To: design team
Subject: kick-off, octocopter camera drone

A rental house that serves film crews wants an octocopter camera drone to hire out with a pilot and a camera operator. It will take 200 a year. Crews change weekly and cameras vary, so setting up and repair must be simple.

**Camera**
- Full-size DSLR with a wide zoom, 1.5 kg together, 145 mm wide, 118 mm high and 165 mm long. It has a 1/4-20 UNC socket to ISO 1222.
- Balance adjustable by 10 mm fore and aft.
- With a 24 mm lens on full frame, the landing gear must never show. The propellers must not show in a still hover with the lens level.

**Camera movement**
- Pan without end, a full turn in five seconds.
- Tilt from 25 degrees up to straight down.
- Keep the horizon level while the aircraft leans up to 25 degrees, correcting at 60 degrees a second.

**Flight**
- Hover for 8 minutes on the customer's 22.2 V lithium packs.
- Stay controllable if one rotor stops.
- Dry weather, up to 35 °C.

**Size and handling**
- At most 1.5 m across the turning propellers and 600 mm high, to go into a van ready rigged.
- At most 10 kg at take-off, so that one person can lift it.
- Land undamaged after dropping the last 80 mm with 1 m/s of sideways drift.
- Change an arm or a motor on location in half an hour with hand tools.

**Cost**
Parts and assembly should stay under 3,000 euros, without camera and flight packs. Tooling has to pay for itself at this volume.

**Our means**
We machine, cut sheet, print and assemble in house. We have regular suppliers for castings, mouldings, formed plastics, gears, composites, circuit boards, finishing and model-aircraft electronics.

**Design reasoning**

## What the brief loads

I budget 7.7 kg at take-off. A first sum of the parts comes nearer 8.7 kg, so I size for 8.7.

- Hover: 8.7 / 8 = 1.09 kg of thrust per rotor.
- One rotor stopped: balancing lift, lean and yaw torque leaves the hardest-worked rotor with 0.18 of the weight, 1.6 kg.
- Landing: about 5.4 kg sits above the rubber mounts and 3.3 kg of gimbal and camera below. 5.4 kg falling 80 mm brings 4.2 J. Eight mounts at about 12 N/mm each would squeeze 9 mm and pass 0.9 kN, or 17 g, which I take as the design load. The threaded inserts inside them, 5 mm deep at each end, meet after 5 mm, so a drop test must show the real peak. The 1 m/s of drift brings another 4.4 J, sideways, which isn't worked out yet.

## Keeping the aircraft out of the picture

| Choice | Option | At the brief's limits | Result |
|---|---|---|---|
| Rotors | Four arms, rotors above and below | At the same span, the lower propellers sit 18 degrees above a level lens; the frame reaches 26.6 | Lost |
| | Eight arms, rotors on top | Propellers at 29 degrees | Chosen |
| Landing gear | Fixed legs | A 24 mm lens sees 74 degrees, so panning finds them | Lost |
| | Retracting legs | Hinges and actuators in the landing load | Lost |
| | Legs that pan with the camera | With roll level, never nearer than about 58 degrees to the lens axis; the frame's corner is at 42 | Chosen |
| Roll | Shaft behind the camera | Overhangs 2.3 kg beyond the eyepiece, 73 mm behind the tilt axis, and covers the screen | Lost |
| | Curved track above the camera | Nothing behind it | Chosen |
| Pan supply | Slip ring | Must pass power and signals | Lost |
| | Own battery and receiver below the joint | No wire crosses | Chosen |

The motors stand on a 1,000 mm circle. Neighbours are 383 mm apart, which leaves 27 mm between 356 mm (14 inch) propellers.

## Lift from 22.2 V

A rotor lifting 10.7 N needs 71 W of ideal power. At about half overall efficiency, eight draw 51 A. Two 5 Ah packs used to 80% give 9.4 minutes. The 400 rpm/V motors give about 0.4 N m at 18 A, and I expect 2 kg of thrust each at full speed.

## Arms that stay straight and come off

The arms are bought 25 x 23 mm carbon tubes. From the outer clamp to the motor is 372 mm, so 3EI/L³ gives 25 to 30 N/mm. Aluminium tubes of that size would add 0.3 kg for the eight.

Two clamps 58 mm apart hold each arm between hub plates 30 mm apart. Two more carry each motor plate. With the mast's clamp, that makes 66 halves an aircraft and 13,200 a year. One casting die serves them all: 34 are drilled and 32 tapped. The cost aim decides this against milling, and plastic clamps would creep loose. M3 bolts at 0.5 N m pull about 830 N each, which holds 8 N m of twist at a friction of 0.2.

## Three axes on one kind of servo

The gimbal hangs on eight rubber bobbins. Its vertical mode comes to about 35 Hz, so roughly a fifth of the rotors' 88 Hz shake gets through.

All axes use a standard 1.2 N m servo, rated here at 0.5 N m, behind one gear pair.

| Axis | Needs | Ratio | Gives, rated | Carried by |
|---|---|---|---|---|
| Pan | 0.3 N m: 0.06 kg m² to 72 deg/s in 0.25 s | 4 | 1.9 N m | Two 6803 bearings |
| Roll | 0.35 N m: weight 10 mm above the axis, plus correction | 8.3 | 3.9 N m | Four rollers, two 685 bearings each |
| Tilt | 0.18 N m: camera 12 mm off balance | 4.6 | 2.2 N m | One 688 bearing each side |

At stall, the 18-tooth pinions see 133 N on 5 mm of tooth width, about 86 MPa in brass. The roll sector stands on two dowels, so its teeth run true with the track. The roll servo slides 0.6 mm each way to set the mesh. The track's ends stop roll, and a 6 mm pin in an arc slot stops tilt.

## Sheet where it is cheap, glass where it lands

Carbon sheet would be stiffer, but it costs several times as much, so the cost aim rules it out. Phenolic laminate is light and breaks at about 100 MPa. G10 bears about 340 MPa and goes where the landing or the camera loads a plate most.

| Pieces | Material | Process and what it asks |
|---|---|---|
| Hub, motor and lamp plates, avionics deck, battery shelf | Phenolic, 2 mm | Routed: flat, rounded inner corners, no tooling |
| Battery deck, damper, leg and yoke plates, cradle sides, camera tray | G10, 3 mm | Routed |
| Arch centre plates | G10, 2 mm | Routed |
| Clamp halves | Aluminium A380 | Die cast, 1.3 degrees of draft |
| Spacers, sleeves, caps, pan housing, propeller washers | Aluminium 6061 | Turned |
| Pan shaft, roller axles, tilt stubs | Aluminium 7075 | Turned |
| Pan bridge, tilt blocks, servo post, mast foot | Aluminium 6061 | Milled |
| Cradle bars, nut strips | Aluminium 6061 | Sawn from bar, tapped |
| Gears and sector; pinions | Aluminium 6061; brass | Hobbed |
| Rollers | Acetal | Turned |
| Dome | Polycarbonate | Vacuum formed; the rim lies above the sphere's centre for draft |
| Dome lugs, lamp globe | PA12 | Printed |
| Skid feet and collars | EPDM | Moulded |
| Camera pad | EPDM | Laser-cut |
| Distribution board | FR4 | Etched, soldered |

Motors, propellers, tubes, rods, bearings, servos, bobbins, packs and electronics are bought.

## Leads

Each motor's three leads run inside its arm to a keyed plug in the tube's mouth. The speed controllers lie between two decks whose 38 mm gap is open except beside the two flight packs, for the 35 °C day. A fused board feeds them. Below the pan joint, leads hang in loops between cradle and legs, long enough for roll and tilt.

## Building and mending

1. Build the cradle, close the yoke round it, and hang the yoke on the rear half of the arch.
2. Add the pan bridge, front half and skids, then the pan housing and damper plate.
3. Tighten motors and arms upright in a flat jig, then screw the hub to the bobbins.
4. Add decks, leads and dome. Balance the camera, and fit the propellers last.

To change an arm, take off the dome and lift the avionics deck. With its motor unplugged, four bolts then free the arm, and a key reaches them through holes in the battery deck or past its edge. Over two of the arms, the flight pack and its pad come off first. A motor's plug pulls out at the arm tip, and four bolts there free its mount. Either job loses the jig's upright setting, so a gauge for use on location has to be worked out.

## Check against the brief

| Target | Verdict |
|---|---|
| 1.5 m across, 600 mm high | Met: 1,356 and 545 mm |
| 10 kg | Met on paper: 7.7 kg budget, 8.7 kg by sum; to be weighed |
| Camera and its screw; 10 mm of balance | Met in flight: 1/4-20 screw, 12 mm each way. Missed on the ground: a camera set more than 2 mm forward can touch when it tilts |
| Landing gear hidden | Met with roll level; at 25 degrees of roll with the lens half down, a front foot comes within a few degrees of the frame, so to be tested |
| Propellers hidden in hover | To be tested: 29 degrees against 26.6 from the front of the lens, but the view starts deeper inside it |
| Endless pan, turn in 5 s | Met on paper: 90 deg/s |
| Tilt 25 up to straight down | Met in hover: 30 up, 90 down. A lean fore or aft takes its angle from one end: at 25 degrees, 5 up or 65 down is left. The buyer must say if that will do; if not, the stop's slot must be longer, and ground clearance and lead loops worked out again for the wider tilt |
| Level to 25 degrees at 60 deg/s | 30 degrees met; about 70 deg/s, to be tested |
| 8 minutes on 22.2 V | 9.4 worked out; to be tested |
| One rotor stopped | 1.6 of 2 kg needed; to be tested |
| 80 mm drop with drift | Missed: the mounts run out of stroke after 5 of the 9 mm; the real peak is to be tested, and the drift's load on legs and mounts worked out |
| Dry, 35 °C | No seals needed; cooling to be tested |
| Half-hour repair | To be tested, once the upright gauge is worked out |
| 3,000 euros | Not costed; served by the shared die, laminate sheet and one kind of servo. Parts, assembly and the payback of die, dome tool and rubber moulds must be priced before release |

Weak spots I accept, except where I name a change:

- **Landing.** The mounts run out of stroke before they have absorbed the 80 mm drop. For a harder, 110 mm drop I estimate up to 240 of 340 MPa in the leg plates and 98 MPa in the battery deck, still to be tested. Phenolic breaks at about 100, and a cracked deck could drop a flight pack on the crew, so the deck is G10 too, which 98 MPa loads to under a third, at 85 g more and a little more cost. Of these two the leg plates are the limit, so inspect them, and the deck beside the strap slots, after a hard landing. The lower hub plate, 2 mm phenolic, takes the mounts' load and has still to be worked out. The mounts must be taller, so that their inserts stay apart through the whole squeeze, which passes 9 mm as added height softens them; their height, width and rubber have to be worked out together with the shake they let through. The model below has neither these taller mounts nor the longer, wider legs named under ground clearance yet, and both hold up its release.
- **View.** Leaning forward by as little as 1 or 2 degrees brings the front propellers into a level 24 mm shot. Near the full 30 degrees of roll, with the lens half down, a front foot can show, so the flight controller must be set to limit the lean to 25 degrees.
- **Ground clearance.** With roll level, the lens clears the ground by only 2 mm at the worst tilt. If the camera is slid further forward than that for balance, it touches. The legs must be longer, and wider apart to keep the feet out of the picture; how much follows from the 10 mm of balance and the give of legs and feet in the drop, and the height limit leaves 55 mm for legs and mounts together. A wider stance bends the leg plates harder, so their stress must be worked out again. A rolled cradle can reach below the feet, so on a slope land with the lens level.
- **Balance.** There is no sideways trim; the roll servo carries that error.
- **Power off.** No axis has a brake, and the weight lies above the roll axis, so the yoke can swing over to its stop. There the battery shelf would reach about 13 mm below the feet with the lens level, and over 30 mm with it half down. I don't accept that: roll needs a brake, or the weight must come below its axis. The model has neither yet, which holds up its release too.

design.py (build123d, millimetres) builds the pieces and their assembly, and ends with product, the parts list, where each made piece names the folder of its shop programs. Its other words: bodies: what moves as one, the first standing still; joins: how the copies of a body hold; joints: a tree, each at 0 in the pose drawn; couples: gears, screws, belts and cables; cables: drawn only; order: each copy with the way it comes from, and how far; show: about six seconds of the product at work; yearly: how many are made in a year; spec: the ratings, loads, sizes and flows of such a product; drives: what moves each axis; tools: tool points with their payload; balances: it walks, flies, swims or balances. Part 1 of 3:

FILE: design.py
"""Eight-rotor camera aircraft. Its landing arch pans, a C-shaped yoke rolls in the arch, and a cradle tilts the camera."""

from math import acos, cos, degrees, pi, radians, sin, tan

from build123d import *


LAMINATE = "phenolic laminate"
GLASS_LAMINATE = "G10 laminate"
THIN, THICK = 2, 3  # the two sheets
M3, M3_CLEAR, M4, M4_CLEAR, M6 = 3, 3.2, 4, 4.3, 6
M3_SET = 3.8  # a hole in which a screw slides 0.4 each way, to set a roller or a bearing block
DOWEL_FIT = 0.02
PITCH = {M3: 0.5, M4: 0.7, M6: 1}
TAPPING_PILOT = 2.2
LEAD_IN = 0.3
BEARING_685, BEARING_688, BEARING_6803 = (5, 11, 5), (8, 16, 5), (17, 26, 5)  # bore, outside, width
BEARING_FIT, ROLLER_FIT = 0.012, 0.07  # N7 in aluminium; tighter in acetal, which grows with warmth
WASHER_D, WASHER_T = 9, 0.8  # ISO 7093 for M3, and ISO 7089 for M4
PHASE_D, POWER_D, MAIN_D, SIGNAL_D, SERVO_LEAD_D, SERVO_FEED_D = 2.4, 2.8, 4.5, 1.6, 2, 2.4  # cables
GROMMET_WALL, GROMMET_LIP, HOLDER, HOLDER_BORE, HOLDER_RISE = 1, 1.2, (10, 10, 1), 7, 5.2
SERVO_PLUG, SUPPLY_PLUG, MOTOR_PLUG, SOCKET_DEPTH, SOCKET_PLAY = (8, 2.6, 14), (10, 5, 14), (13, 5.3, 20), 5, 0.1  # JR, XT30 and MR30
PAD_T = 2  # under the camera and the flight packs

# Arms
ARMS, FIRST_ARM, ARM_Z, MOTOR_R = 8, 22.5, 368, 500
ARM_STEP = 360 / ARMS
TUBE_D, TUBE_WALL, TUBE_FROM, TUBE_TO = 25, 1, 63, 523
CLAMP_H, CLAMP_GAP, CLAMP_T, CLAMP_POST_D, CLAMP_WEB_H, CLAMP_DRAFT, BOLT_PITCH = 15, 0.6, 5.5, 7, 9, 1.3, 33
ROOT_CLAMPS, TIP_CLAMP = (70, 128), 18
MOTOR_PLUG_R, MOTOR_PLUG_PITCH = 497, 3.5  # just inside the mouth of the tube
BAND_W, BAND_T, BAND_RADII, BANDED_ARMS = 27, 0.2, (295, 349, 403, 457), (3, 4)
MOTOR_PLATE_L, MOTOR_PLATE_W, MOTOR_PLATE_WAIST, MOTOR_PLATE_EYE = 46, 43, 36, 11

# Motors: bought 35 mm outrunners, heights from the top of the motor plate
MOTOR_D, MOTOR_H, MOTOR_HOLES = 35, 33, (19, 25)
BASE_T, BASE_STEP_D, BASE_TUBE_D, BASE_H, NOTCH_W, NOTCH_FROM = 4.5, 15.5, 14, 25, 8, 8.5
STATOR_D, STATOR_Z, STATOR_H, STATOR_TEETH, COIL = 28, 9, 14, 12, 2.5
RING_Z, RING_BORE, MAGNET_T = 7.5, 32.6, 2
BELL_T, BELL_BOSS_D, BELL_VENTS, BELL_VENT_R, BELL_VENT_W, BELL_VENT_ARC = 3, 6.8, 6, 14.7, 2.8, 38
SHAFT_D, SHAFT_FROM, CLIP_D, CLIP_T, END_PLAY = 5, -1.8, 9, 0.7, 0.1
ADAPTER_D, ADAPTER_H, STUD_L, STUD_PLAIN = 26, 12, 24, 8
PROP_D, PROP_HUB_D, PROP_HUB_H, PROP_BORE, PROP_EDGE = 356, 26, 10, 6.1, 1  # 14 x 4.7 inch
PROP_BLADE = ((5, 21, 8.4, 0), (25, 21, 6.4, 10), (48, 26, 4.2, 15), (70, 30, 3.4, 14), (95, 30, 3, 11.5), (120, 27, 2.6, 9), (145, 22, 2.2, 7.5), (165, 16, 1.9, 6.5), (PROP_D / 2, 9, 1.6, 6))  # radius, width, thickness, angle
PROP_WASHER_D, PROP_WASHER_TOP, PROP_WASHER_H = 20, 12, 3

# Hub
HUB_R, HUB_LOBE_W, HUB_WAIST_R, HUB_EYE = 136, 46, 126, 40
HUB_WINDOW = (82, 116, 18)  # from, to, width, along each arm
LEAD_SLOT = (26, 48, 12)
BOBBIN_D, BOBBIN_H, BOBBIN_R, BOBBIN_THREAD, ACCESS_D, KEY_HOLE_D = 15, 15, 100, 5, 16, 8
SPACER_D, SPACER_THREAD = 6, 9
DECK_SPACER, SHORT_SPACER, MIDDLE_SPACER, LONG_SPACER = 10, 21, 34, 38
DECK_SPACER_R, BOARD_SPACER_R, AVIONICS_SPACER_R = 117, 44, 85
BATTERY_ARM, BATTERY, BATTERY_R = 5, (49, 155, 38), 140
STRAP_W, STRAP_T, STRAP_AT, STRAP_SLOT, BATTERY_PAD = 20, 1.2, 38, 3, (45, 150)
PLUG, PLUG_AT, CONTACT_D, CONTACT_PITCH, CUP_L = (21, 40, 11), 122, 5.5, 10, 4
ESC, ESC_FROM = (45, 24, 10), 52
BOARD_D, BOARD_T, ESC_PAD_R, ESC_PAD_GAP, ESC_PAD_HOLE, FEED_PAD_GAP = 112, 1.6, 48, 7.8, 2.15, 4.2
BATTERY_PAD_R, BATTERY_PAD_GAP, BATTERY_PAD_HOLE, BATTERY_PAD_ANGLE = 26, 12, 3.75, FIRST_ARM + (BATTERY_ARM - 0.5) * ARM_STEP
AVIONICS_D, AVIONICS_HOLE_R, AVIONICS_HOLE_D, FEED_HOLE_R, FEED_HOLE_D = 210, 72, 14, 25, 8
CONTROLLER, INERTIAL, POWER_UNIT, RADIO = (51, 38, 15), (41, 31, 28), (40, 28, 10), (24, 40, 12)
INERTIAL_AT, POWER_UNIT_AT, RADIO_AT = 43, -45, 46
SOCKET_X, SOCKET_PITCH = 14, 5  # two rows on the flight controller
SOCKET_ROWS = ((1, 1.5), (1, 2.5), (-1, 1.5), (-1, 0.5), (-1, -0.5), (-1, -1.5), (1, -2.5), (1, 0.5), (1, -0.5), (1, -1.5))  # side and place: eight throttles, satellite receiver, lamp
DOME_R, DOME_WALL, DOME_Z, DOME_RIM, DOME_SCREW_RISE, DOME_HOLE = 108, 1, 437, 10, 10, 3.3
DOME_VENT_D, DOME_VENT_ANGLE, DOME_VENT_RISE = 13, -32, 21
LUG_FROM, LUG_W, LUG_H, LUG_SCREW_R, LUG_PILOT = 95, 10, 24, 100, 9

# Mast and lamp, on one clamp
MAST_ARM, MAST_R, MAST_D, MAST_SEAT, GPS_Z, GPS_D, GPS_H = 7, 180, 4, 4.1, 523, 50, 9
FOOT_W, FOOT_T, FOOT_BOSS_D, FOOT_H, FOOT_SOCKET = 10, 8, 9, 26, 16
CAP_D, CAP_T, CAP_BOSS_D, CAP_H, CAP_SOCKET = 24, 2, 8, 12, 8
GLOBE_D, GLOBE_WALL, GLOBE_DROP, GLOBE_OFFSET, GLOBE_MOUTH, GLOBE_SCREWS, GLOBE_BOSS = 58, 1.5, 21, 22, 20, 32, (6.5, 9)
LAMP_D, LAMP_H = 18, 7

# Gimbal: x across, y along the lens, heights from the point where roll and tilt meet
PAN, AXIS_Z = -10, 102
ARCH_TOP, ARCH_BOTTOM, CENTRE_HALF_W, ROLLER_LUG_R = 216, 136, 102, 6.5
SKID_X, SKID_H, SKID_D, SKID_L, SKID_FEET = 223, -93, 8, 314, (118, 150)
SKID_FOOT_D, SKID_FOOT_L, SKID_GRIP, COLLAR_D, COLLAR_L = 18, 14, 0.3, 17.5, 8
LEG = ((88, 216, 3), (116, 216, 6), (208, 105, 260), (231.5, -99.5, 7), (214, -99.5, 7), (173, 57, 120), (104, 131, 120), (38, 136, 1.5), (60, 163, 30), (89, 183, 12))  # x, height, corner radius
LEG_WINDOWS = ((126, 149, 44), (165, 108, 30), (184, 68, 21), (195, 35, 13))  # x, height, diameter
LEG_SPACERS = ((157, 154), (180, 88), (207, 54), (219, -41))
LAP_SPACERS = ((86, 169), (96, 199))
FRONT_WINDOWS = (((-26, 154, 2), (26, 154, 2), (0, 174, 2)), ((9, 185, 2), (52, 152, 2), (78, 177, 2), (74, 185, 2)), ((42, 192, 3), (82, 192, 3), (82, 205, 3), (42, 205, 3)))
REAR_WINDOWS = (((-26, 149, 2), (26, 149, 2), (0, 165, 2)), ((42, 185, 2), (42, 160, 2), (52, 152, 2), (78, 177, 2), (74, 185, 2)), FRONT_WINDOWS[2])
REGULATOR, REGULATOR_H, REGULATOR_SCREWS = (30, 13, 10), 195, 18
BRIDGE_L, BRIDGE_T, BRIDGE_SCREWS, BRIDGE_THREAD = 176, 8, (55, 78), 7
SERVO, SERVO_AXIS, SERVO_EARS, SERVO_EAR_T, SERVO_EAR_DROP, SERVO_HOLES, SERVO_PLAY = (40, 20, 37), 10, (54, 18), 2.5, 7.5, (48, 10), 0.4  # standard servo
SERVO_SET, NUT_STRIP = 0.6, 6  # the roll servo slides so far each way, to set its mesh, and is screwed to two square strips
SPLINE_D, SPLINE_ROOT, SPLINE_TEETH, SPLINE_L, SERVO_COLLAR = 6, 5.5, 25, 4, 1.5
MODULE, ROLL_MODULE, BACKLASH, GEAR_T, PINION_T, ROLL_BOSS = 1, 1.25, 0.1, 5, 6, (12, 0.5)
PINION_TEETH, ROLL_PINION_TEETH, PAN_TEETH, ROLL_TEETH, TILT_TEETH = 18, 31, 72, 257, 82
PAN_CENTRES, ROLL_CENTRES, TILT_CENTRES = MODULE * (PINION_TEETH + PAN_TEETH) / 2, ROLL_MODULE * (ROLL_PINION_TEETH + ROLL_TEETH) / 2, MODULE * (PINION_TEETH + TILT_TEETH) / 2
HOUSING_D, HOUSING_FLANGE_D, HOUSING_FLANGE_T, HOUSING_H, HOUSING_PCD, HOUSING_BORE, PAN_BEARING_SPAN = 32, 50, 9, 31, 41, 23.5, 25
PAN_FLANGE_D, PAN_FLANGE_T, PAN_PCD, PAN_NECK_D, PAN_BORE, PAN_BORE_L, PAN_CAP_T, PAN_GAP = 33, 3, 26, 19, 11, 26, 3, 1
DAMPER_R, DAMPER_LOBE_W, DAMPER_WAIST_R, DAMPER_WINDOW = 112, 22, 84, (44, 76, 16)
ROLL_RANGE, TILT_RANGE = 30, (-30, 90)
STOP_PIN, STOP_R, STOP_PLAY, STOP_OVERRUN = (6, 28), 20, 0.6, 2  # the tilt stop: a pin in an arc slot of the gear
YOKE_R, YOKE_ARC, TRACK_R, TRACK_ARC = 162, 70, 143, 48  # the track's ends are the hard stops
YOKE_END = ((150, 25, 20), (133, -33, 3), (119, -33, 3), (119, 41, 20), (103, 74, 10))  # x, height, corner radius
YOKE_SPACERS, YOKE_SLOTS = ((113, 94), (133, 79)), ((151, 38, 45, 7), (132, 57, 69, 7), (142, 73, 83, 8))  # slots: radius, from, to, width
ROLLER_D, ROLLER_FLANGE_D, ROLLER_FLANGE_T, ROLLER_WAIST_D, ROLLER_WAIST_L, ROLLER_BORE, ROLLER_PLAY = 14, 17, 1.8, 13, 22, 8, 0.2
LOW_ROLLER_ANGLE, HIGH_ROLLER_ANGLE, AXLE_COLLAR_D = 13, 23, 6.5
SECTOR_T, SECTOR_INNER_R, SECTOR_TEETH, SECTOR_SCREW_R, SECTOR_SCREWS = 6, 145, 53, 152, (-32, -11, 11, 32)
SECTOR_DOWEL, SECTOR_DOWELS = (3, 8), (-27, 27)
BLOCK_X, BLOCK_T, BLOCK_BELOW, BLOCK_SCREW, BLOCK_BORE, POST_L, POST_H, POST_SCREW, CROSS_THREAD = 122, 14, 26, 11, 13.6, 18, 8, 14, 6.5
CRADLE_W, SIDE_TOP, TRAY_H, BAR, BAR_Y, TRAY_Y = 196, 50, -39, 8, (-28, 64), (-46, 70)
HEIGHT_TRIM, LENGTH_TRIM, CAMERA_PAD, CAMERA_PAD_Y = 3, 12, (80, 50), 43  # each way, to balance the camera
SIDE_WINDOWS = (((-22, -36, 3), (52, -36, 3), (30, -17, 3), (-16, -17, 3)), ((-9, 17, 3), (11, 17, 3), (5, 42, 3), (-4, 42, 3)))
STUB_PILOT_D, STUB_FLANGE_D, STUB_FLANGE_T, STUB_D, STUB_PCD, GEAR_WINDOW_D, GEAR_WINDOW_R = 10, 26, 5, 10, 19, 17, 26
TRAY_SCREWS, SHELF_SPACERS, SHELF_X, SHELF_Y = (-83, 83), (-72, -34), (-98, -18), (-66, -22)
TRAY_WINDOWS = ((-66, 18, 40, 70), (-23, -3, 32, 28), (24, -7, 46, 20), (68, 40, 40, 26))  # x, y, length, width
SMALL_BATTERY, SMALL_BATTERY_AT, STABILISER, STABILISER_AT = (72, 32, 20), (-62, -50), (36, 44, 12), (38, 3)
SUPPLY_SOCKET, SERVO_SOCKETS = -9, (0, 4, 8)  # along the stabiliser's right end: pan, tilt, roll
LEAD_PLUG, LEAD_PLUGS_AT = (9, 6, 18), ((-40, -42), (74, -42))
LOOP_PLUG_AT, FUSE, FUSE_AT, LEG_PLUG_AT, BALANCE_PLUG = (-164, -24, -85), (8, 7, 20), (-110, -49, -62), (-200, 95), (19, 6, 8)
LEG_HOLDER_AT, LEG_HOLDER_LEAN, TRAY_HOLDERS_X = (196, 52), 0.2, (88, -42.5)
TIE_AT, TIE_LEAN, TIE_SPAN, TIE_W, TIE_T, TIE_HEAD = (203.7, 1), 10.5, 32.4, 2.5, 1, 4.5
LEG_RADIO, RECEIVER_AT, TRANSMITTER_AT = (22, 32, 12), (-207, -10), (219, -68)
WHIP, WHIP_RISE, AERIAL, AERIAL_RISE = 80, 29, 68, 60
CAMERA_X, CAMERA_SHOULDER, LENS_X, LENS_RISE, LENS_D, GLASS_D = (-82, 62), 92, 2, 44, 92, 58
CAMERA_Y, LENS_MOUNT_Y, LENS_L, TRIPOD_Y = (19, 67), 5, 97, 37  # where the cradle balances; the lens then clears the ground at every tilt
TRIPOD_D, TRIPOD_CLEAR, TRIPOD_PROUD = 6.35, 6.6, 4.5  # 1/4-20 UNC tripod screw, ISO 1222

# Levels that follow from the sizes
HUB_TOP = ARM_Z + CLAMP_H + THIN
HUB_BOTTOM = ARM_Z - CLAMP_H - THIN
DECK_TOP = HUB_TOP + DECK_SPACER + THICK
BOARD_Z = DECK_TOP + SHORT_SPACER
AVIONICS_TOP = DECK_TOP + LONG_SPACER + THIN
DAMPER_TOP = HUB_BOTTOM - BOBBIN_H
HOUSING_Z = DAMPER_TOP - THICK - HOUSING_FLANGE_T - GEAR_T
PAN_SHAFT_Z = AXIS_Z + ARCH_TOP - BRIDGE_T - PAN_FLANGE_T
PAN_SHOULDER = HOUSING_Z + PAN_GAP - PAN_SHAFT_Z
PAN_SHAFT_L = PAN_SHOULDER + PAN_BEARING_SPAN + BEARING_6803[2] - 0.3
MAST_L = GPS_Z - CAP_H + CAP_SOCKET - (ARM_Z + CLAMP_H + FOOT_H - FOOT_SOCKET)
CENTRE_Y, LEG_Y, YOKE_Y = MIDDLE_SPACER / 2, LONG_SPACER / 2, SHORT_SPACER / 2
ROLLER_L = 2 * (YOKE_Y + THICK + ROLLER_PLAY + ROLLER_FLANGE_T)
ROLLER_SEAT = ROLLER_L / 2 - BEARING_685[2]
PAN_SLEEVE_L, ROLLER_COLLAR_L = PAN_BEARING_SPAN - BEARING_6803[2], CENTRE_Y - ROLLER_L / 2 - 0.05
STUB_SHOULDER = BLOCK_X - CRADLE_W / 2
BLOCK_ABOVE = TILT_CENTRES - (SERVO[0] - SERVO_AXIS) - SERVO_PLAY / 2
POST_LEVEL = TILT_CENTRES + SERVO_AXIS + SERVO_PLAY / 2 + POST_H / 2
BAR_H = TRAY_H - THICK - BAR / 2
TRIPOD_L = THICK + PAD_T + TRIPOD_PROUD
STUD_TOP = MOTOR_H + ADAPTER_H + STUD_L
SERVO_MID = SERVO[0] / 2 - SERVO_AXIS
SERVO_SCREWS = [(SERVO_MID + a * SERVO_HOLES[0] / 2, b * SERVO_HOLES[1] / 2) for a in (-1, 1) for b in (-1, 1)]
ON_BASE = (Align.CENTER, Align.CENTER, Align.MIN)


def polar(radius, angle):
    return radius * cos(radians(angle)), radius * sin(radians(angle))


def from_top(radius, angle):
    return polar(radius, 90 - angle)


def ring(radius, count, start=0):
    return [polar(radius, start + 360 * k / count) for k in range(count)]


def both_sides(points):
    return [(side * p[0], *p[1:]) for side in (1, -1) for p in points]


def toward(point, way, x_dir=None):
    return Location(Plane(origin=point, x_dir=x_dir, z_dir=way))


LOW_ROLLER = from_top(TRACK_R - ROLLER_D / 2, LOW_ROLLER_ANGLE)
HIGH_ROLLER = from_top(YOKE_R + ROLLER_D / 2, HIGH_ROLLER_ANGLE)
MOTOR_SCREWS = [*ring(MOTOR_HOLES[0] / 2, 2, 45), *ring(MOTOR_HOLES[1] / 2, 2, 135)]
BLOCK_SCREWS = [(BLOCK_X + BLOCK_T / 2, h) for h in (-BLOCK_SCREW, BLOCK_SCREW)]
AVIONICS_HOLES = ring(AVIONICS_HOLE_R, ARMS, FIRST_ARM) + [polar(AVIONICS_HOLE_R, -ARM_STEP)]
POST_AT = (BLOCK_X + POST_SCREW, POST_LEVEL)
SECTOR_HOLES = [from_top(SECTOR_SCREW_R, a) for a in SECTOR_SCREWS]
DOWEL_HOLES = [from_top(SECTOR_SCREW_R, a) for a in SECTOR_DOWELS]
CONTROLLER_SOCKETS = [Pos(side * SOCKET_X, place * SOCKET_PITCH, CONTROLLER[2] - SOCKET_DEPTH) for side, place in SOCKET_ROWS]
STABILISER_SOCKETS = [toward((end * (STABILISER[0] / 2 - SOCKET_DEPTH), -y, STABILISER[2] / 2), (end, 0, 0), (0, 0, 1)) for end, ys in ((1, SERVO_SOCKETS), (-1, (0,))) for y in ys]
POWER_SOCKET = toward((STABILISER[0] / 2 - SOCKET_DEPTH, -SUPPLY_SOCKET, STABILISER[2] / 2), (1, 0, 0), (0, -1, 0))


def rounded(corners):
    """A polygon from (x, y, corner radius)."""
    with BuildSketch() as outline:
        Polygon(*[c[:2] for c in corners], align=None)
        for x, y, radius in corners:
            if radius:
                fillet(outline.vertices().sort_by_distance((x, y, 0))[0], radius)
    return outline.sketch


def holes(points, diameter):
    with Locations(*points):
        Circle(diameter / 2, mode=Mode.SUBTRACT)


def trim_slots(points, width, trim):
    """Slots along Y, in which a screw slides by trim each way."""
    with Locations(*points):
        SlotCenterToCenter(2 * trim, width, rotation=90, mode=Mode.SUBTRACT)


def arc(radius, start, end):
    return Edge.make_circle(radius, start_angle=start, end_angle=end)


def radial_slots(slot, start=0):
    inner, outer, width = slot
    with PolarLocations((inner + outer) / 2, ARMS, start):
        SlotOverall(outer - inner, width, mode=Mode.SUBTRACT)


def tapped(places, size, thread):
    with Locations(*places):
        CounterBoreHole((size - PITCH[size]) / 2, size / 2, thread, thread + 3 * PITCH[size])


def housed(bearing, fit=BEARING_FIT):
    """The diameter and depth of a bearing's seat."""
    return bearing[1] - fit, bearing[2]


def rims(part, *rounds):
    """The circular edges about Z at (diameter, height)."""
    return [e for e in part.edges().filter_by(GeomType.CIRCLE) for d, z in rounds if abs(2 * e.radius - d) < 1e-3 and (e.arc_center - Vector(0, 0, z)).length < 1e-3]


def step(diameter, start, end, mode=Mode.ADD):
    with Locations((0, 0, start)):
        Cylinder(diameter / 2, end - start, align=ON_BASE, mode=mode)


def tooth(teeth, middle, module):
    """Root, flank and tip points of one involute tooth, counter-clockwise."""
    pitch_r = module * teeth / 2
    base_r, root_r, tip_r = pitch_r * cos(radians(20)), pitch_r - 1.25 * module, pitch_r + module
    involute = lambda r: tan(acos(base_r / r)) - acos(base_r / r)
    half = lambda r: degrees((pi * module - BACKLASH) / (4 * pitch_r) + involute(pitch_r) - involute(max(r, base_r)))
    radii = (root_r, pitch_r - 0.4 * module, pitch_r + 0.3 * module, tip_r)
    return [polar(r, middle - half(r)) for r in radii] + [polar(r, middle + half(r)) for r in radii[::-1]]


def toothed(teeth, module=MODULE, count=None, inner_r=None):
    """A spur gear's outline with a tooth on +X, or a sector of count teeth."""
    numbers = range(teeth) if count is None else range(-(count // 2), count // 2 + 1)
    rows = [tooth(teeth, 360 * k / teeth, module) for k in numbers]
    edges = []
    for row, following in zip(rows, rows[1:] + rows[:1]):
        edges += [Edge.make_line(*row[0:2]), Edge.make_three_point_arc(*row[1:4]), Edge.make_line(*row[3:5])]
        edges += [Edge.make_three_point_arc(*row[4:7]), Edge.make_line(*row[6:8]), Edge.make_line(row[7], following[0])]
    if count:
        x, y, _ = Vector(rows[-1][7]).normalized() * inner_r
        edges[-1:] = [Edge.make_line(rows[-1][7], (x, y)), Edge.make_three_point_arc((x, y), (inner_r, 0), (x, -y)), Edge.make_line((x, -y), rows[0][0])]
    return Face(Wire(edges))


def spline_points(play=0):
    return [polar((SPLINE_ROOT if k % 2 else SPLINE_D) / 2 + play, 180 * k / SPLINE_TEETH) for k in range(2 * SPLINE_TEETH)]


# Arms


def clamp_casting(hole=None):
    """The tube lies along X. The halves stand a gap apart, so that the bolts, at 0.5 N m, squeeze the tube."""
    height = CLAMP_H - CLAMP_GAP / 2
    with BuildPart() as clamp:
        with BuildSketch(Plane.XY.offset(CLAMP_GAP / 2)):
            Rectangle(CLAMP_T, BOLT_PITCH)
        extrude(amount=height + 1, taper=CLAMP_DRAFT)
        with BuildSketch(Plane.YZ):
            Circle(CLAMP_H)
            Rectangle(BOLT_PITCH, 2 * CLAMP_WEB_H)
        extrude(amount=CLAMP_T, both=True, mode=Mode.INTERSECT)
        with Locations(*[(0, side * BOLT_PITCH / 2, CLAMP_GAP / 2) for side in (-1, 1)]):
            Cone(CLAMP_POST_D / 2, CLAMP_POST_D / 2 - height * tan(radians(CLAMP_DRAFT)), height, align=ON_BASE)
            if hole:
                Hole(hole / 2)
        Cylinder(TUBE_D / 2, 2 * CLAMP_POST_D, rotation=(0, 90, 0), mode=Mode.SUBTRACT)
    return clamp.part


def make_clamp_half():
    return clamp_casting(M3_CLEAR)


def make_tapped_half():
    """Tapped through: it is screwed to its plate from one end, and takes the clamp's bolts from the other."""
    return clamp_casting(M3)


def make_motor_plate():
    x, y, waist = MOTOR_PLATE_L / 2, MOTOR_PLATE_W / 2, MOTOR_PLATE_WAIST / 2
    edge = [(x, y, 4), (x - 10, y, 4), (x - 15, waist, 4), (15 - x, waist, 4), (10 - x, y, 4), (-x, y, 4)]
    with BuildPart() as plate:
        with BuildSketch():
            add(rounded(edge + [(-a, -b, r) for a, b, r in edge]))
            with GridLocations(2 * TIP_CLAMP, BOLT_PITCH, 2, 2):
                Circle(M3_CLEAR / 2, mode=Mode.SUBTRACT)
            holes(MOTOR_SCREWS, M3_CLEAR)
            holes([(0, 0)], MOTOR_PLATE_EYE)
        extrude(amount=THIN)
    return plate.part


def make_prop_washer():
    with BuildPart() as washer:
        step(PROP_WASHER_D, 0, 1)
        with Locations((0, 0, 1)):
            Cone(PROP_WASHER_D / 2, PROP_WASHER_TOP / 2, PROP_WASHER_H - 1, align=ON_BASE)
        Hole((M6 + 0.2) / 2)
    return washer.part


# Hub


def hub_outline():
    corners = []
    for k in range(ARMS):
        for side in (-1, 1):
            corner = Vector(HUB_R, side * HUB_LOBE_W / 2).rotate(Axis.Z, k * ARM_STEP)
            corners.append((corner.X, corner.Y, 6))
        corners.append((*polar(HUB_WAIST_R, (k + 0.5) * ARM_STEP), 30))
    with BuildSketch() as outline:
        add(rounded(corners))
        for radius in ROOT_CLAMPS:
            with PolarLocations(radius, ARMS), GridLocations(0, BOLT_PITCH, 1, 2):
                Circle(M3_CLEAR / 2, mode=Mode.SUBTRACT)
        radial_slots(HUB_WINDOW)
    return outline.sketch


def make_lower_hub_plate():
    with BuildPart() as plate:
        with BuildSketch():
            add(hub_outline())
            holes(ring(BOBBIN_R, ARMS, ARM_STEP / 2), M4_CLEAR)
            holes([(0, 0)], HUB_EYE)
            holes(ring(BOARD_SPACER_R, ARMS, ARM_STEP / 2), ACCESS_D)
        extrude(amount=THIN)
    return plate.part


def make_upper_hub_plate():
    with BuildPart() as plate:
        with BuildSketch():
            add(hub_outline())
            holes(ring(BOBBIN_R, ARMS, ARM_STEP / 2), ACCESS_D)
            holes(ring(DECK_SPACER_R, ARMS, ARM_STEP / 2), M3_CLEAR)
            radial_slots(LEAD_SLOT)
        extrude(amount=THIN)
    return plate.part


def make_battery_deck():
    """X runs through both batteries. Each tray has a tab for its plug."""
    edge, end = BATTERY_R + BATTERY[0] / 2, BATTERY[1] / 2 + 4
    tab_in, tab_out, tab_end = BATTERY_R - PLUG[0] / 2 - 2, BATTERY_R + PLUG[0] / 2 + 2, PLUG_AT + PLUG[1] / 2
    x, y = polar(DECK_SPACER_R + 11, 1.5 * ARM_STEP)
    half = [(x, -y, 10), (BOBBIN_R, -end, 10), (tab_in, -end, 4), (tab_in, -tab_end, 4), (tab_out, -tab_end, 4), (tab_out, -end, 4), (edge, -end, 5), (edge, end, 5), (BOBBIN_R, end, 10), (x, y, 10)]
    with BuildPart() as deck:
        with BuildSketch():
            add(rounded(half + [(-a, -b, r) for a, b, r in half]))
            holes(ring(DECK_SPACER_R, ARMS, ARM_STEP / 2), M3_CLEAR)
            holes(ring(BOARD_SPACER_R, 4, ARM_STEP / 2) + ring(AVIONICS_SPACER_R, 4, ARM_STEP / 2), M3_CLEAR)
            holes(ring(BOBBIN_R, ARMS, ARM_STEP / 2), ACCESS_D)
            radial_slots(LEAD_SLOT)
            with GridLocations(2 * BATTERY_R - BATTERY[0] - STRAP_SLOT, 2 * STRAP_AT, 2, 2):
                SlotCenterToCenter(STRAP_W, STRAP_SLOT, rotation=90, mode=Mode.SUBTRACT)
            with GridLocations(2 * BATTERY_R, BATTERY[1] / 3, 2, 3):
                RectangleRounded(BATTERY[0] - 22, BATTERY[1] / 3 - 12, 6, mode=Mode.SUBTRACT)
            for radius in ROOT_CLAMPS:
                with PolarLocations(radius, ARMS), GridLocations(0, BOLT_PITCH, 1, 2):
                    Circle(KEY_HOLE_D / 2, mode=Mode.SUBTRACT)  # a key reaches the arms' bolts
        extrude(amount=THICK)
    return deck.part


def make_distribution_board():
    with BuildPart() as board:
        with BuildSketch():
            Circle(BOARD_D / 2)
            holes(ring(BOARD_SPACER_R, 4), M3_CLEAR)
            with PolarLocations(ESC_PAD_R, ARMS, FIRST_ARM), GridLocations(0, ESC_PAD_GAP, 1, 2):
                Circle(ESC_PAD_HOLE / 2, mode=Mode.SUBTRACT)
            with PolarLocations(BATTERY_PAD_R, 2, BATTERY_PAD_ANGLE), GridLocations(0, BATTERY_PAD_GAP, 1, 2):
                Circle(BATTERY_PAD_HOLE / 2, mode=Mode.SUBTRACT)
        extrude(amount=BOARD_T)
    return board.part


def make_avionics_deck():
    with BuildPart() as deck:
        with BuildSketch():
            Circle(AVIONICS_D / 2)
            holes(ring(AVIONICS_SPACER_R, 4) + ring(LUG_SCREW_R, 4, ARM_STEP), M3_CLEAR)
            holes(AVIONICS_HOLES, AVIONICS_HOLE_D)
            holes([(0, -FEED_HOLE_R)], FEED_HOLE_D)
        extrude(amount=THIN)
    return deck.part


def on_dome(angle, radius, rise=DOME_SCREW_RISE):
    way = Vector(cos(radians(rise)), 0, sin(radians(rise)))
    return Rot(0, 0, angle) * toward(way * radius, way)


def make_dome():
    """The origin is the sphere's centre; the rim lies above it, which gives the tool its draft."""
    with BuildPart() as dome:
        Sphere(DOME_R)
        Sphere(DOME_R - DOME_WALL, mode=Mode.SUBTRACT)
        split(bisect_by=Plane.XY.offset(DOME_RIM), keep=Keep.TOP)
        with Locations(*[on_dome(ARM_STEP + 90 * k, DOME_R) for k in range(4)]):
            Hole(DOME_HOLE / 2, 3 * DOME_WALL)
        with Locations(on_dome(DOME_VENT_ANGLE, DOME_R, DOME_VENT_RISE)):
            Hole(DOME_VENT_D / 2, 3 * DOME_WALL)
    return dome.part


def make_dome_lug():
    """In the dome's coordinates; its outer face is the dome's inside."""
    foot = AVIONICS_TOP - DOME_Z
    with BuildPart() as lug:
        with Locations((LUG_FROM, 0, foot)):
            Box(DOME_R - LUG_FROM, LUG_W, LUG_H, align=(Align.MIN, Align.CENTER, Align.MIN))
        fillet(lug.edges().filter_by(Axis.Z).group_by(Axis.X)[0], 2)
        Sphere(DOME_R - DOME_WALL, rotation=(0, 0, 180), mode=Mode.INTERSECT)
        with Locations((LUG_SCREW_R, 0, foot), on_dome(0, DOME_R - DOME_WALL)):
            Hole(TAPPING_PILOT / 2, LUG_PILOT)
    return lug.part


def make_spacer(length, thread=SPACER_THREAD):
    with BuildPart() as spacer:
        step(SPACER_D, 0, length)
        Hole((M3 - PITCH[M3]) / 2)
        step(M3, 0, thread, Mode.SUBTRACT)
        step(M3, length - thread, length, Mode.SUBTRACT)
        chamfer(rims(spacer, (SPACER_D, 0), (SPACER_D, length)), LEAD_IN)
    return spacer.part


def make_deck_spacer():
    """One thread runs right through."""
    return make_spacer(DECK_SPACER, DECK_SPACER)


def make_short_spacer():
    return make_spacer(SHORT_SPACER)


def make_middle_spacer():
    return make_spacer(MIDDLE_SPACER)


def make_long_spacer():
    return make_spacer(LONG_SPACER)


def make_mast_foot():
    with BuildPart() as foot:
        with BuildSketch():
            SlotCenterToCenter(BOLT_PITCH, FOOT_W)
        extrude(amount=FOOT_T)
        step(FOOT_BOSS_D, 0, FOOT_H)
        step(MAST_SEAT, FOOT_H - FOOT_SOCKET, FOOT_H, Mode.SUBTRACT)
        with GridLocations(BOLT_PITCH, 0, 2, 1):
            Hole(M3 / 2)
    return foot.part


def make_mast_cap():
    with BuildPart() as cap:
        step(CAP_BOSS_D, 0, CAP_H)
        step(CAP_D, CAP_H - CAP_T, CAP_H)
        step(MAST_SEAT, 0, CAP_SOCKET, Mode.SUBTRACT)
        chamfer(rims(cap, (CAP_BOSS_D, 0), (CAP_D, CAP_H)), LEAD_IN)
    return cap.part


def make_lamp_plate():
    """The origin is over the globe's centre, and X runs along the arm."""
    side = BOLT_PITCH / 2 + 5
    back = -side
    with BuildPart() as plate:
        with BuildSketch():
            add(rounded([(back, -side, 18), (GLOBE_OFFSET + 5, -side, 4), (GLOBE_OFFSET + 5, side, 4), (back, side, 18)]))
            holes([(GLOBE_OFFSET, s * BOLT_PITCH / 2) for s in (-1, 1)] + ring(GLOBE_SCREWS / 2, 2, 90), M3_CLEAR)
            with PolarLocations(LAMP_D / 2, 1, 225):
                SlotOverall(LAMP_D, 5, mode=Mode.SUBTRACT)
        extrude(amount=THIN)
    return plate.part


def make_lamp_globe():
    with BuildPart() as globe:
        Sphere(GLOBE_D / 2)
        with BuildPart(mode=Mode.SUBTRACT):
            Sphere(GLOBE_D / 2 - GLOBE_WALL)
            split(bisect_by=Plane.XY.offset(GLOBE_DROP - THIN), keep=Keep.BOTTOM)
        split(bisect_by=Plane.XY.offset(GLOBE_DROP), keep=Keep.BOTTOM)
        step(GLOBE_MOUTH, 0, GLOBE_DROP, Mode.SUBTRACT)
        with Locations((0, 0, GLOBE_DROP - GLOBE_BOSS[1])), PolarLocations(GLOBE_SCREWS / 2, 2, 90):
            Cylinder(GLOBE_BOSS[0] / 2, GLOBE_BOSS[1], align=ON_BASE)
            Cylinder(TAPPING_PILOT / 2, GLOBE_BOSS[1], align=ON_BASE, mode=Mode.SUBTRACT)
    return globe.part


# Pan


def make_damper_plate():
    corners = []
    for k in range(ARMS):
        for side in (-1, 1):
            corner = Vector(DAMPER_R, side * DAMPER_LOBE_W / 2).rotate(Axis.Z, k * ARM_STEP)
            corners.append((corner.X, corner.Y, 9))
        corners.append((*polar(DAMPER_WAIST_R, (k + 0.5) * ARM_STEP), 20))
    with BuildPart() as plate:
        with BuildSketch():
            add(rounded(corners))
            holes(ring(BOBBIN_R, ARMS), M4_CLEAR)
            holes(ring(HOUSING_PCD / 2, 4, 45), M3_CLEAR)
            holes([(0, 0)], HOUSING_D + 0.2)
            radial_slots(DAMPER_WINDOW, ARM_STEP / 2)
        extrude(amount=THICK)
    return plate.part


def make_pan_housing():
    seat, width = housed(BEARING_6803)
    with BuildPart() as housing:
        step(HOUSING_D - 0.05, 0, HOUSING_H)
        step(HOUSING_FLANGE_D, GEAR_T, GEAR_T + HOUSING_FLANGE_T)
        Hole(HOUSING_BORE / 2)
        step(seat, 0, PAN_GAP + width, Mode.SUBTRACT)
        step(seat, PAN_GAP + PAN_BEARING_SPAN, HOUSING_H, Mode.SUBTRACT)
        chamfer(rims(housing, *[(d, z) for d in (seat, HOUSING_D - 0.05) for z in (0, HOUSING_H)]), 0.5)
        with PolarLocations(HOUSING_PCD / 2, 4, 45):
            Hole(M3_CLEAR / 2)
    return housing.part


def make_pan_gear():
    with BuildPart() as gear:
        with BuildSketch():
            add(toothed(PAN_TEETH))
            holes([(0, 0)], HOUSING_D)
            holes(ring(HOUSING_PCD / 2, 4, 45), M3)
            holes(ring(HOUSING_FLANGE_D / 2, 4), 11)
        extrude(amount=GEAR_T)
    return gear.part


def make_pan_shaft():
    with BuildPart() as shaft:
        step(PAN_FLANGE_D, 0, PAN_FLANGE_T)
        step(PAN_NECK_D - 0.04, 0, PAN_SHOULDER)
        step(BEARING_6803[0], 0, PAN_SHAFT_L)
        step(PAN_BORE, 0, PAN_BORE_L, Mode.SUBTRACT)
        Hole(M6 / 2)
        chamfer(rims(shaft, (BEARING_6803[0], PAN_SHAFT_L), (PAN_FLANGE_D, 0)), 0.5)
        with PolarLocations(PAN_PCD / 2, 4, 45):
            Hole(M3_CLEAR / 2)
    return shaft.part


def make_sleeve(diameter, bore, length):
    with BuildPart() as sleeve:
        step(diameter, 0, length)
        Hole(bore / 2)
    return sleeve.part


def make_pan_sleeve():
    """Stands between the inner rings, so that the cap's screw doesn't load the balls."""
    return make_sleeve(PAN_NECK_D + 0.5, BEARING_6803[0] + 0.1, PAN_SLEEVE_L)


def make_pan_cap():
    with BuildPart() as cap:
        step(PAN_NECK_D + 0.5, 0, PAN_CAP_T)
        Hole((M6 + 0.4) / 2)
        chamfer(rims(cap, (PAN_NECK_D + 0.5, PAN_CAP_T)), 0.5)
    return cap.part


def make_pan_bridge():
    """Holds the pan shaft and the pan servo between the centre plates; the second window lightens it."""
    with BuildPart() as bridge:
        with BuildSketch():
            Rectangle(BRIDGE_L, MIDDLE_SPACER)
            with GridLocations(2 * (PAN_CENTRES + SERVO_MID), 0, 2, 1):
                RectangleRounded(SERVO[0] + SERVO_PLAY, SERVO[1] + SERVO_PLAY, 2.2, mode=Mode.SUBTRACT)
            holes([(0, 0)], PAN_NECK_D)
            holes(ring(PAN_PCD / 2, 4, 45) + [(PAN_CENTRES + x, y) for x, y in SERVO_SCREWS], M3)
        extrude(amount=BRIDGE_T)
        for side in (-1, 1):
            tapped([toward((end * x, side * CENTRE_Y, BRIDGE_T / 2), (0, side, 0)) for end in (-1, 1) for x in BRIDGE_SCREWS], M3, BRIDGE_THREAD)
    return bridge.part


def make_pinion(teeth=PINION_TEETH, module=MODULE):
    """Broached for the 25-tooth spline of a standard servo."""
    with BuildPart() as pinion:
        with BuildSketch():
            add(toothed(teeth, module))
            Polygon(*spline_points(0.02), align=None, mode=Mode.SUBTRACT)
        extrude(amount=PINION_T)
    return pinion.part


def make_roll_pinion():
    """Its boss keeps the teeth off the rear yoke plate."""
    with BuildPart() as pinion:
        add(make_pinion(ROLL_PINION_TEETH, ROLL_MODULE))
        with BuildSketch():
            Circle(ROLL_MODULE * ROLL_PINION_TEETH)
            Circle(ROLL_BOSS[0] / 2, mode=Mode.SUBTRACT)
        extrude(amount=ROLL_BOSS[1], mode=Mode.SUBTRACT)
    return pinion.part


# Arch


def centre_outline(windows):
    x, h = LOW_ROLLER
    lug = [(x - 2 * ROLLER_LUG_R, ARCH_BOTTOM, 4), (x - ROLLER_LUG_R + 1, h - ROLLER_LUG_R, 5), (x + ROLLER_LUG_R - 1, h - ROLLER_LUG_R, 5), (x + 2 * ROLLER_LUG_R, ARCH_BOTTOM, 4)]
    corners = [*lug, (CENTRE_HALF_W - 30, ARCH_BOTTOM, 10), (CENTRE_HALF_W, ARCH_BOTTOM + 32, 10), (CENTRE_HALF_W, ARCH_TOP, 4)]
    with BuildSketch() as outline:
        add(rounded(corners + [(-x, h, r) for x, h, r in corners[::-1]]))
        holes(both_sides([LOW_ROLLER, *LAP_SPACERS, *[(x, ARCH_TOP - BRIDGE_T / 2) for x in BRIDGE_SCREWS]]), M3_CLEAR)
        holes(both_sides([HIGH_ROLLER]), M3_SET)
        add(rounded(windows[0]), mode=Mode.SUBTRACT)
        for window in windows[1:]:
            add(rounded(window), mode=Mode.SUBTRACT)
            add(rounded([(-x, h, r) for x, h, r in window]), mode=Mode.SUBTRACT)
    return outline.sketch


def make_front_centre_plate():
    with BuildPart() as plate:
        with BuildSketch():
            add(centre_outline(FRONT_WINDOWS))
            holes(both_sides([(REGULATOR_SCREWS / 2, REGULATOR_H)]), M3_CLEAR)
            holes([(0, ROLL_CENTRES)], M4_CLEAR)  # a key reaches the roll pinion's screw
        extrude(amount=THIN)
    return plate.part


def make_rear_centre_plate():
    with BuildPart() as plate:
        with BuildSketch():
            add(centre_outline(REAR_WINDOWS))
            with Locations((SERVO_MID, ROLL_CENTRES)):
                RectangleRounded(SERVO[0] + SERVO_PLAY, SERVO[1] + SERVO_PLAY + 2 * SERVO_SET, 2.2, mode=Mode.SUBTRACT)
            trim_slots([(x, ROLL_CENTRES + h) for x, h in SERVO_SCREWS], M3_CLEAR, SERVO_SET)
        extrude(amount=THIN)
    return plate.part


def make_nut_strip():
    """Takes both bolts of an ear of the roll servo, where no spanner has room."""
    with BuildPart() as strip:
        Box(NUT_STRIP, SERVO_EARS[1], NUT_STRIP)
        with GridLocations(0, SERVO_HOLES[1], 1, 2):
            Hole(M3 / 2)
    return strip.part


def make_leg_plate():
    with BuildPart() as leg:
        with BuildSketch():
            add(rounded(LEG))
            for x, h, diameter in LEG_WINDOWS:
                holes([(x, h)], diameter)
            holes([*LAP_SPACERS, *LEG_SPACERS], M3_CLEAR)
            holes([HIGH_ROLLER], M3_SET)
            holes([(SKID_X, SKID_H)], SKID_D + 0.1)
        extrude(amount=THICK)
    return leg.part


def make_skid_collar():
    """A rubber buffer beside each leg plate: it locates the skid, and meets the ground before the plate's tip does."""
    with BuildPart() as collar:
        step(COLLAR_D, -COLLAR_L / 2, COLLAR_L / 2)
        fillet(collar.edges().filter_by(GeomType.CIRCLE), 1.5)
        Hole((SKID_D - SKID_GRIP) / 2)
    return collar.part


def make_skid_foot():
    with BuildPart() as foot:
        Sphere(SKID_FOOT_D / 2)
        Box(SKID_FOOT_D + 1, SKID_FOOT_D + 1, SKID_FOOT_L, mode=Mode.INTERSECT)
        Hole((SKID_D - SKID_GRIP) / 2)
    return foot.part


# Roll


def make_roller():
    """A spool whose flanges guide both yoke plates; its waist clears the toothed sector."""
    end, flange = ROLLER_L / 2, ROLLER_L / 2 - ROLLER_FLANGE_T
    seat, _ = housed(BEARING_685, ROLLER_FIT)
    with BuildPart() as roller:
        step(ROLLER_WAIST_D, -end, end)
        for side in (-1, 1):
            step(ROLLER_D, *sorted((side * ROLLER_WAIST_L / 2, side * end)))
            step(ROLLER_FLANGE_D, *sorted((side * flange, side * end)))
            step(seat, *sorted((side * ROLLER_SEAT, side * end)), Mode.SUBTRACT)
        Hole(ROLLER_BORE / 2)
        chamfer(rims(roller, (seat, -end), (seat, end)), LEAD_IN)
    return roller.part


def make_roller_axle():
    with BuildPart() as axle:
        step(BEARING_685[0], -CENTRE_Y, CENTRE_Y)
        step(AXLE_COLLAR_D, -ROLLER_SEAT, ROLLER_SEAT)
        chamfer(rims(axle, (BEARING_685[0], -CENTRE_Y), (BEARING_685[0], CENTRE_Y)), LEAD_IN)
        tapped([toward((0, 0, side * CENTRE_Y), (0, 0, side)) for side in (-1, 1)], M3, SPACER_THREAD)
    return axle.part


def make_roller_collar():
    """Keeps a roller's bearing against the axle's shoulder."""
    return make_sleeve(AXLE_COLLAR_D, BEARING_685[0] + 0.1, ROLLER_COLLAR_L)


def make_yoke_plate():
    rim_end, track_end = from_top(YOKE_R, YOKE_ARC), from_top(TRACK_R, TRACK_ARC)
    corners = [(*rim_end, 20), *YOKE_END, (*track_end, 3)]
    with BuildPart() as plate:
        with BuildSketch() as outline:
            with BuildLine():
                for x, h in (rim_end, track_end):
                    ThreePointArc((-x, h), (0, Vector(x, h).length), (x, h))
                for side in (-1, 1):
                    Polyline(*[(side * x, h) for x, h, _ in corners])
            make_face()
            for x, h, radius in both_sides(corners):
                fillet(outline.vertices().sort_by_distance((x, h, 0))[0], radius)
            for radius, start, end, width in YOKE_SLOTS:
                for first, last in ((90 - end, 90 - start), (90 + start, 90 + end)):
                    SlotArc(arc(radius, first, last), width, mode=Mode.SUBTRACT)
            holes(both_sides(YOKE_SPACERS) + SECTOR_HOLES, M3_CLEAR)
            holes(both_sides([*BLOCK_SCREWS, POST_AT]), M3_SET)
            holes(DOWEL_HOLES, SECTOR_DOWEL[0] + DOWEL_FIT)
        extrude(amount=THICK)
    return plate.part


def make_roll_sector():
    """Two dowels keep its teeth concentric with the yoke's track."""
    with BuildPart() as sector:
        with BuildSketch():
            add(toothed(ROLL_TEETH, ROLL_MODULE, SECTOR_TEETH, SECTOR_INNER_R))
            holes([polar(SECTOR_SCREW_R, a) for a in SECTOR_SCREWS], M3)
            holes([polar(SECTOR_SCREW_R, a) for a in SECTOR_DOWELS], SECTOR_DOWEL[0] - DOWEL_FIT)
        extrude(amount=SECTOR_T)
    return sector.part


# Tilt


def make_tilt_block():
    """Z runs outward along the tilt axis from the inner face, and Y is up."""
    seat, width = housed(BEARING_688)
    with BuildPart() as block:
        with BuildSketch(), Locations((0, (BLOCK_ABOVE - BLOCK_BELOW) / 2)):
            Rectangle(SHORT_SPACER, BLOCK_ABOVE + BLOCK_BELOW)
        extrude(amount=BLOCK_T)
        Hole(BLOCK_BORE / 2)
        step(seat, 0, width, Mode.SUBTRACT)
        chamfer(rims(block, (seat, 0)), LEAD_IN)
        with Locations((0, -STOP_R)):
            Hole((STOP_PIN[0] - DOWEL_FIT) / 2)
        tapped([toward((y, TILT_CENTRES - x, 0), (0, 0, -1)) for x, y in SERVO_SCREWS[2:]], M3, CROSS_THREAD)
        with Locations(*[toward((0, h, BLOCK_T / 2), (1, 0, 0)) for h in (-BLOCK_SCREW, BLOCK_SCREW)]):
            Hole((M3 - PITCH[M3]) / 2)
        for side in (-1, 1):
            with Locations(*[toward((side * YOKE_Y, h, BLOCK_T / 2), (side, 0, 0)) for h in (-BLOCK_SCREW, BLOCK_SCREW)]):
                Hole(M3 / 2, CROSS_THREAD)
    return block.part


def make_servo_post():
    """Carries the tilt servo's upper ear; its axes are the tilt block's."""
    with BuildPart() as post:
        Box(SHORT_SPACER, POST_H, POST_L, align=ON_BASE)
        tapped([toward((y, TILT_CENTRES - x - POST_LEVEL, 0), (0, 0, -1)) for x, y in SERVO_SCREWS[:2]], M3, CROSS_THREAD)
        with Locations(toward((0, 0, POST_SCREW), (1, 0, 0))):
            Hole((M3 - PITCH[M3]) / 2)
        with Locations(*[toward((side * YOKE_Y, 0, POST_SCREW), (side, 0, 0)) for side in (-1, 1)]):
            Hole(M3 / 2, CROSS_THREAD)
    return post.part


def make_tilt_stub():
    """Z = 0 is the cradle's inner face."""
    end = STUB_SHOULDER + BEARING_688[2] + 1
    with BuildPart() as stub:
        step(STUB_PILOT_D - 0.05, 0, THICK)
        step(STUB_FLANGE_D, THICK, THICK + STUB_FLANGE_T)
        step(STUB_D - 0.05, THICK, STUB_SHOULDER)
        step(BEARING_688[0], THICK, end)
        chamfer(rims(stub, (BEARING_688[0], end), (STUB_PILOT_D - 0.05, 0)), 0.5)
        with PolarLocations(STUB_PCD / 2, 6):
            Hole(M3 / 2)
    return stub.part


def make_tilt_gear():
    """X is up. The ends of the arc slot meet the stop pin 3 degrees beyond the tilt range."""
    with BuildPart() as gear:
        with BuildSketch():
            add(toothed(TILT_TEETH))
            holes([(0, 0)], STUB_D)
            holes(ring(STUB_PCD / 2, 6), M3_CLEAR)
            holes(ring(GEAR_WINDOW_R, 6, -90)[:3], GEAR_WINDOW_D)
            SlotArc(arc(STOP_R, 180 - TILT_RANGE[1] - STOP_OVERRUN, 180 - TILT_RANGE[0] + STOP_OVERRUN), STOP_PIN[0] + STOP_PLAY, mode=Mode.SUBTRACT)
        extrude(amount=GEAR_T)
    return gear.part

def make_cradle_side():
    """X runs to the rear, and Y is up. The leads pass under the relief between the bars."""
    front, rear, bottom = BAR_Y[0] - BAR, BAR_Y[1] + BAR, BAR_H - HEIGHT_TRIM - 5
    relief = [(BAR_Y[0] + BAR, bottom, 4), (BAR_Y[0] + 2 * BAR, BAR_H, 4), (BAR_Y[1] - 2 * BAR, BAR_H, 4), (BAR_Y[1] - BAR, bottom, 4)]
    with BuildPart() as side:
        with BuildSketch():
            add(rounded([(front, bottom, 4), *relief, (rear, bottom, 4), (rear, TRAY_H + 2, 8), (22, 6, 40), (12, SIDE_TOP, 8), (-12, SIDE_TOP, 8), (-20, 0, 60), (front, TRAY_H + 4, 8)]))
            for window in SIDE_WINDOWS:
                add(rounded(window), mode=Mode.SUBTRACT)
            holes([(0, 0)], STUB_PILOT_D + 0.1)
            holes(ring(STUB_PCD / 2, 6, 90), M3_CLEAR)
            trim_slots([(y, BAR_H) for y in BAR_Y], M3_CLEAR, HEIGHT_TRIM)
        extrude(amount=THICK)
    return side.part


def make_cradle_bar():
    with BuildPart() as bar:
        Box(CRADLE_W, BAR, BAR)
        tapped([toward((side * CRADLE_W / 2, 0, 0), (side, 0, 0)) for side in (-1, 1)], M3, SPACER_THREAD)
        with Locations(*[(x, 0) for x in TRAY_SCREWS]):
            Hole(M3 / 2)
        with Locations(*[(x, 0) for x in SHELF_SPACERS]):
            Hole(M3_CLEAR / 2)
    return bar.part


def make_camera_tray():
    with BuildPart() as tray:
        with BuildSketch():
            with Locations((0, sum(TRAY_Y) / 2)):
                RectangleRounded(CRADLE_W - 1, TRAY_Y[1] - TRAY_Y[0], 4)
            for x, y, length, width in TRAY_WINDOWS:
                with Locations((x, y)):
                    RectangleRounded(length, width, 5, mode=Mode.SUBTRACT)
            trim_slots([(LENS_X, TRIPOD_Y)], TRIPOD_CLEAR, LENGTH_TRIM)
            holes([(x, y) for x in TRAY_SCREWS for y in BAR_Y] + [(x, BAR_Y[0]) for x in SHELF_SPACERS], M3_CLEAR)
        extrude(amount=THICK)
    return tray.part


def make_camera_pad():
    """Rubber, which keeps the camera from swivelling on its screw."""
    with BuildPart() as pad:
        with BuildSketch():
            with Locations((LENS_X, CAMERA_PAD_Y)):
                RectangleRounded(*CAMERA_PAD, 4)
            trim_slots([(LENS_X, TRIPOD_Y)], TRIPOD_CLEAR, LENGTH_TRIM)
        extrude(amount=PAD_T)
    return pad.part


def make_battery_shelf():
    with BuildPart() as shelf:
        with BuildSketch():
            with Locations((sum(SHELF_X) / 2, sum(SHELF_Y) / 2)):
                RectangleRounded(SHELF_X[1] - SHELF_X[0], SHELF_Y[1] - SHELF_Y[0], 4)
            holes([(x, BAR_Y[0]) for x in SHELF_SPACERS], M3_CLEAR)
        extrude(amount=THIN)
    return shelf.part


# Bought parts


def make_screw(size, length, head_d, head_h, key, button):
    with BuildPart() as screw:
        step(head_d, 0, head_h)
        chamfer(rims(screw, (head_d, head_h)), head_h * (0.7 if button else 0.1))
        step(size, -length, 0)
        with BuildSketch(Plane.XY.offset(head_h)):
            RegularPolygon(key / 2, 6, major_radius=False)
        extrude(amount=-0.6 * head_h, mode=Mode.SUBTRACT)
    return screw.part


def make_button_screw(size, length):
    return make_screw(size, length, *{M3: (5.7, 1.65, 2), M4: (7.6, 2.2, 2.5), M6: (10.5, 3.3, 4)}[size], True)


def make_cap_screw(length):
    return make_screw(M3, length, 5.5, 3, 2.5, False)


def make_tapping_screw(length):
    with BuildPart() as screw:
        step(5.5, 0, 2.4)
        chamfer(rims(screw, (5.5, 2.4)), 1)
        step(2.9, 2.3 - length, 0)
        with Locations((0, 0, -length)):
            Cone(0.3, 1.45, 2.3, align=ON_BASE)
        with Locations((0, 0, 2.4)), PolarLocations(0, 2, angular_range=180):
            Box(3, 0.7, 2.4, mode=Mode.SUBTRACT)
    return screw.part


def make_dowel(diameter, length):
    with BuildPart() as dowel:
        step(diameter, 0, length)
        chamfer(rims(dowel, (diameter, 0), (diameter, length)), diameter / 10)
    return dowel.part


def make_lock_nut(size=M6, flats=10, body=5.2, height=7):
    with BuildPart() as nut:
        with BuildSketch():
            RegularPolygon(flats / 2, 6, major_radius=False)
        extrude(amount=body)
        with Locations((0, 0, body)):
            Cone(0.47 * flats, 0.4 * flats, height - body, align=ON_BASE)
        Hole(size / 2)
    return nut.part


def make_washer(bore):
    with BuildPart() as washer:
        step(WASHER_D, 0, WASHER_T)
        Hole(bore / 2)
    return washer.part


def make_inner_ring(bore, outside, width):
    with BuildPart() as inner:
        step(bore + 0.32 * (outside - bore), 0, width)
        Hole(bore / 2)
        chamfer(rims(inner, (bore, 0), (bore, width)), 0.2)
    return inner.part


def make_outer_ring(bore, outside, width):
    land = 0.32 * (outside - bore)
    with BuildPart() as outer:
        step(outside, 0, width)
        Hole((bore + land + 0.1) / 2)
        step(outside - land, 0, 0.3, Mode.SUBTRACT)
        step(outside - land, width - 0.3, width, Mode.SUBTRACT)
        chamfer(rims(outer, (outside, 0), (outside, width)), 0.2)
    return outer.part


def make_arm_tube():
    with BuildPart() as tube:
        with BuildSketch():
            Circle(TUBE_D / 2)
            Circle(TUBE_D / 2 - TUBE_WALL, mode=Mode.SUBTRACT)
        extrude(amount=TUBE_TO - TUBE_FROM)
    return tube.part


def blade_section(radius, width, thickness, angle, edge):
    """A flat-bottomed aerofoil with blunt edges; the leading edge is the high one."""
    slope = tan(radians(angle))
    face = lambda u: (u * width / 2, PROP_HUB_H / 2 - (thickness + edge) / 4 + slope * u * width / 2)
    back = lambda u, share: (face(u)[0], face(u)[1] + edge + (thickness - edge) * share)
    with BuildSketch(Plane.YZ.offset(radius)) as section:
        with BuildLine():
            Polyline(back(-1, 0), face(-1), face(1), back(1, 0))
            Bezier(back(1, 0), back(0.7, 1.7), back(-0.2, 0.9), back(-1, 0))
        make_face()
    return section.sketch


def make_propeller_ccw():
    with BuildPart() as blade:
        loft([blade_section(r, w, t, a, PROP_EDGE + 1.2 * max(t - 3.4, 0)) for r, w, t, a in PROP_BLADE])
    with BuildPart() as propeller:
        Cylinder(PROP_HUB_D / 2, PROP_HUB_H, align=ON_BASE, rotation=(0, 0, 90))
        with PolarLocations(0, 2):
            add(blade.part)
        Hole(PROP_BORE / 2)
    return propeller.part


def make_propeller_cw():
    with BuildPart() as propeller:
        add(make_propeller_ccw())
        mirror(about=Plane.XZ, mode=Mode.REPLACE)
    return propeller.part


def make_mast():
    with BuildPart() as mast:
        step(MAST_D, 0, MAST_L)
    return mast.part


def make_skid():
    with BuildPart() as skid:
        step(SKID_D, -SKID_L / 2, SKID_L / 2)
    return skid.part


def make_motor_base():
    """Its tube holds the stator and, inside, two ball bearings."""
    with BuildPart() as base:
        step(MOTOR_D, 0, BASE_T)
        step(BASE_STEP_D, 0, STATOR_Z)
        step(BASE_TUBE_D, 0, BASE_H)
        Hole(SHAFT_D / 2 + 0.03)
        chamfer(rims(base, (MOTOR_D, BASE_T), (MOTOR_D, 0)), LEAD_IN)
        with Locations(*MOTOR_SCREWS):
            Hole(M3 / 2)
        with BuildSketch(), Locations((NOTCH_FROM + MOTOR_D / 2, 0)):
            SlotOverall(MOTOR_D, NOTCH_W)  # the leads pass here, well under the turning bell
        extrude(amount=BASE_T, mode=Mode.SUBTRACT)
    return base.part
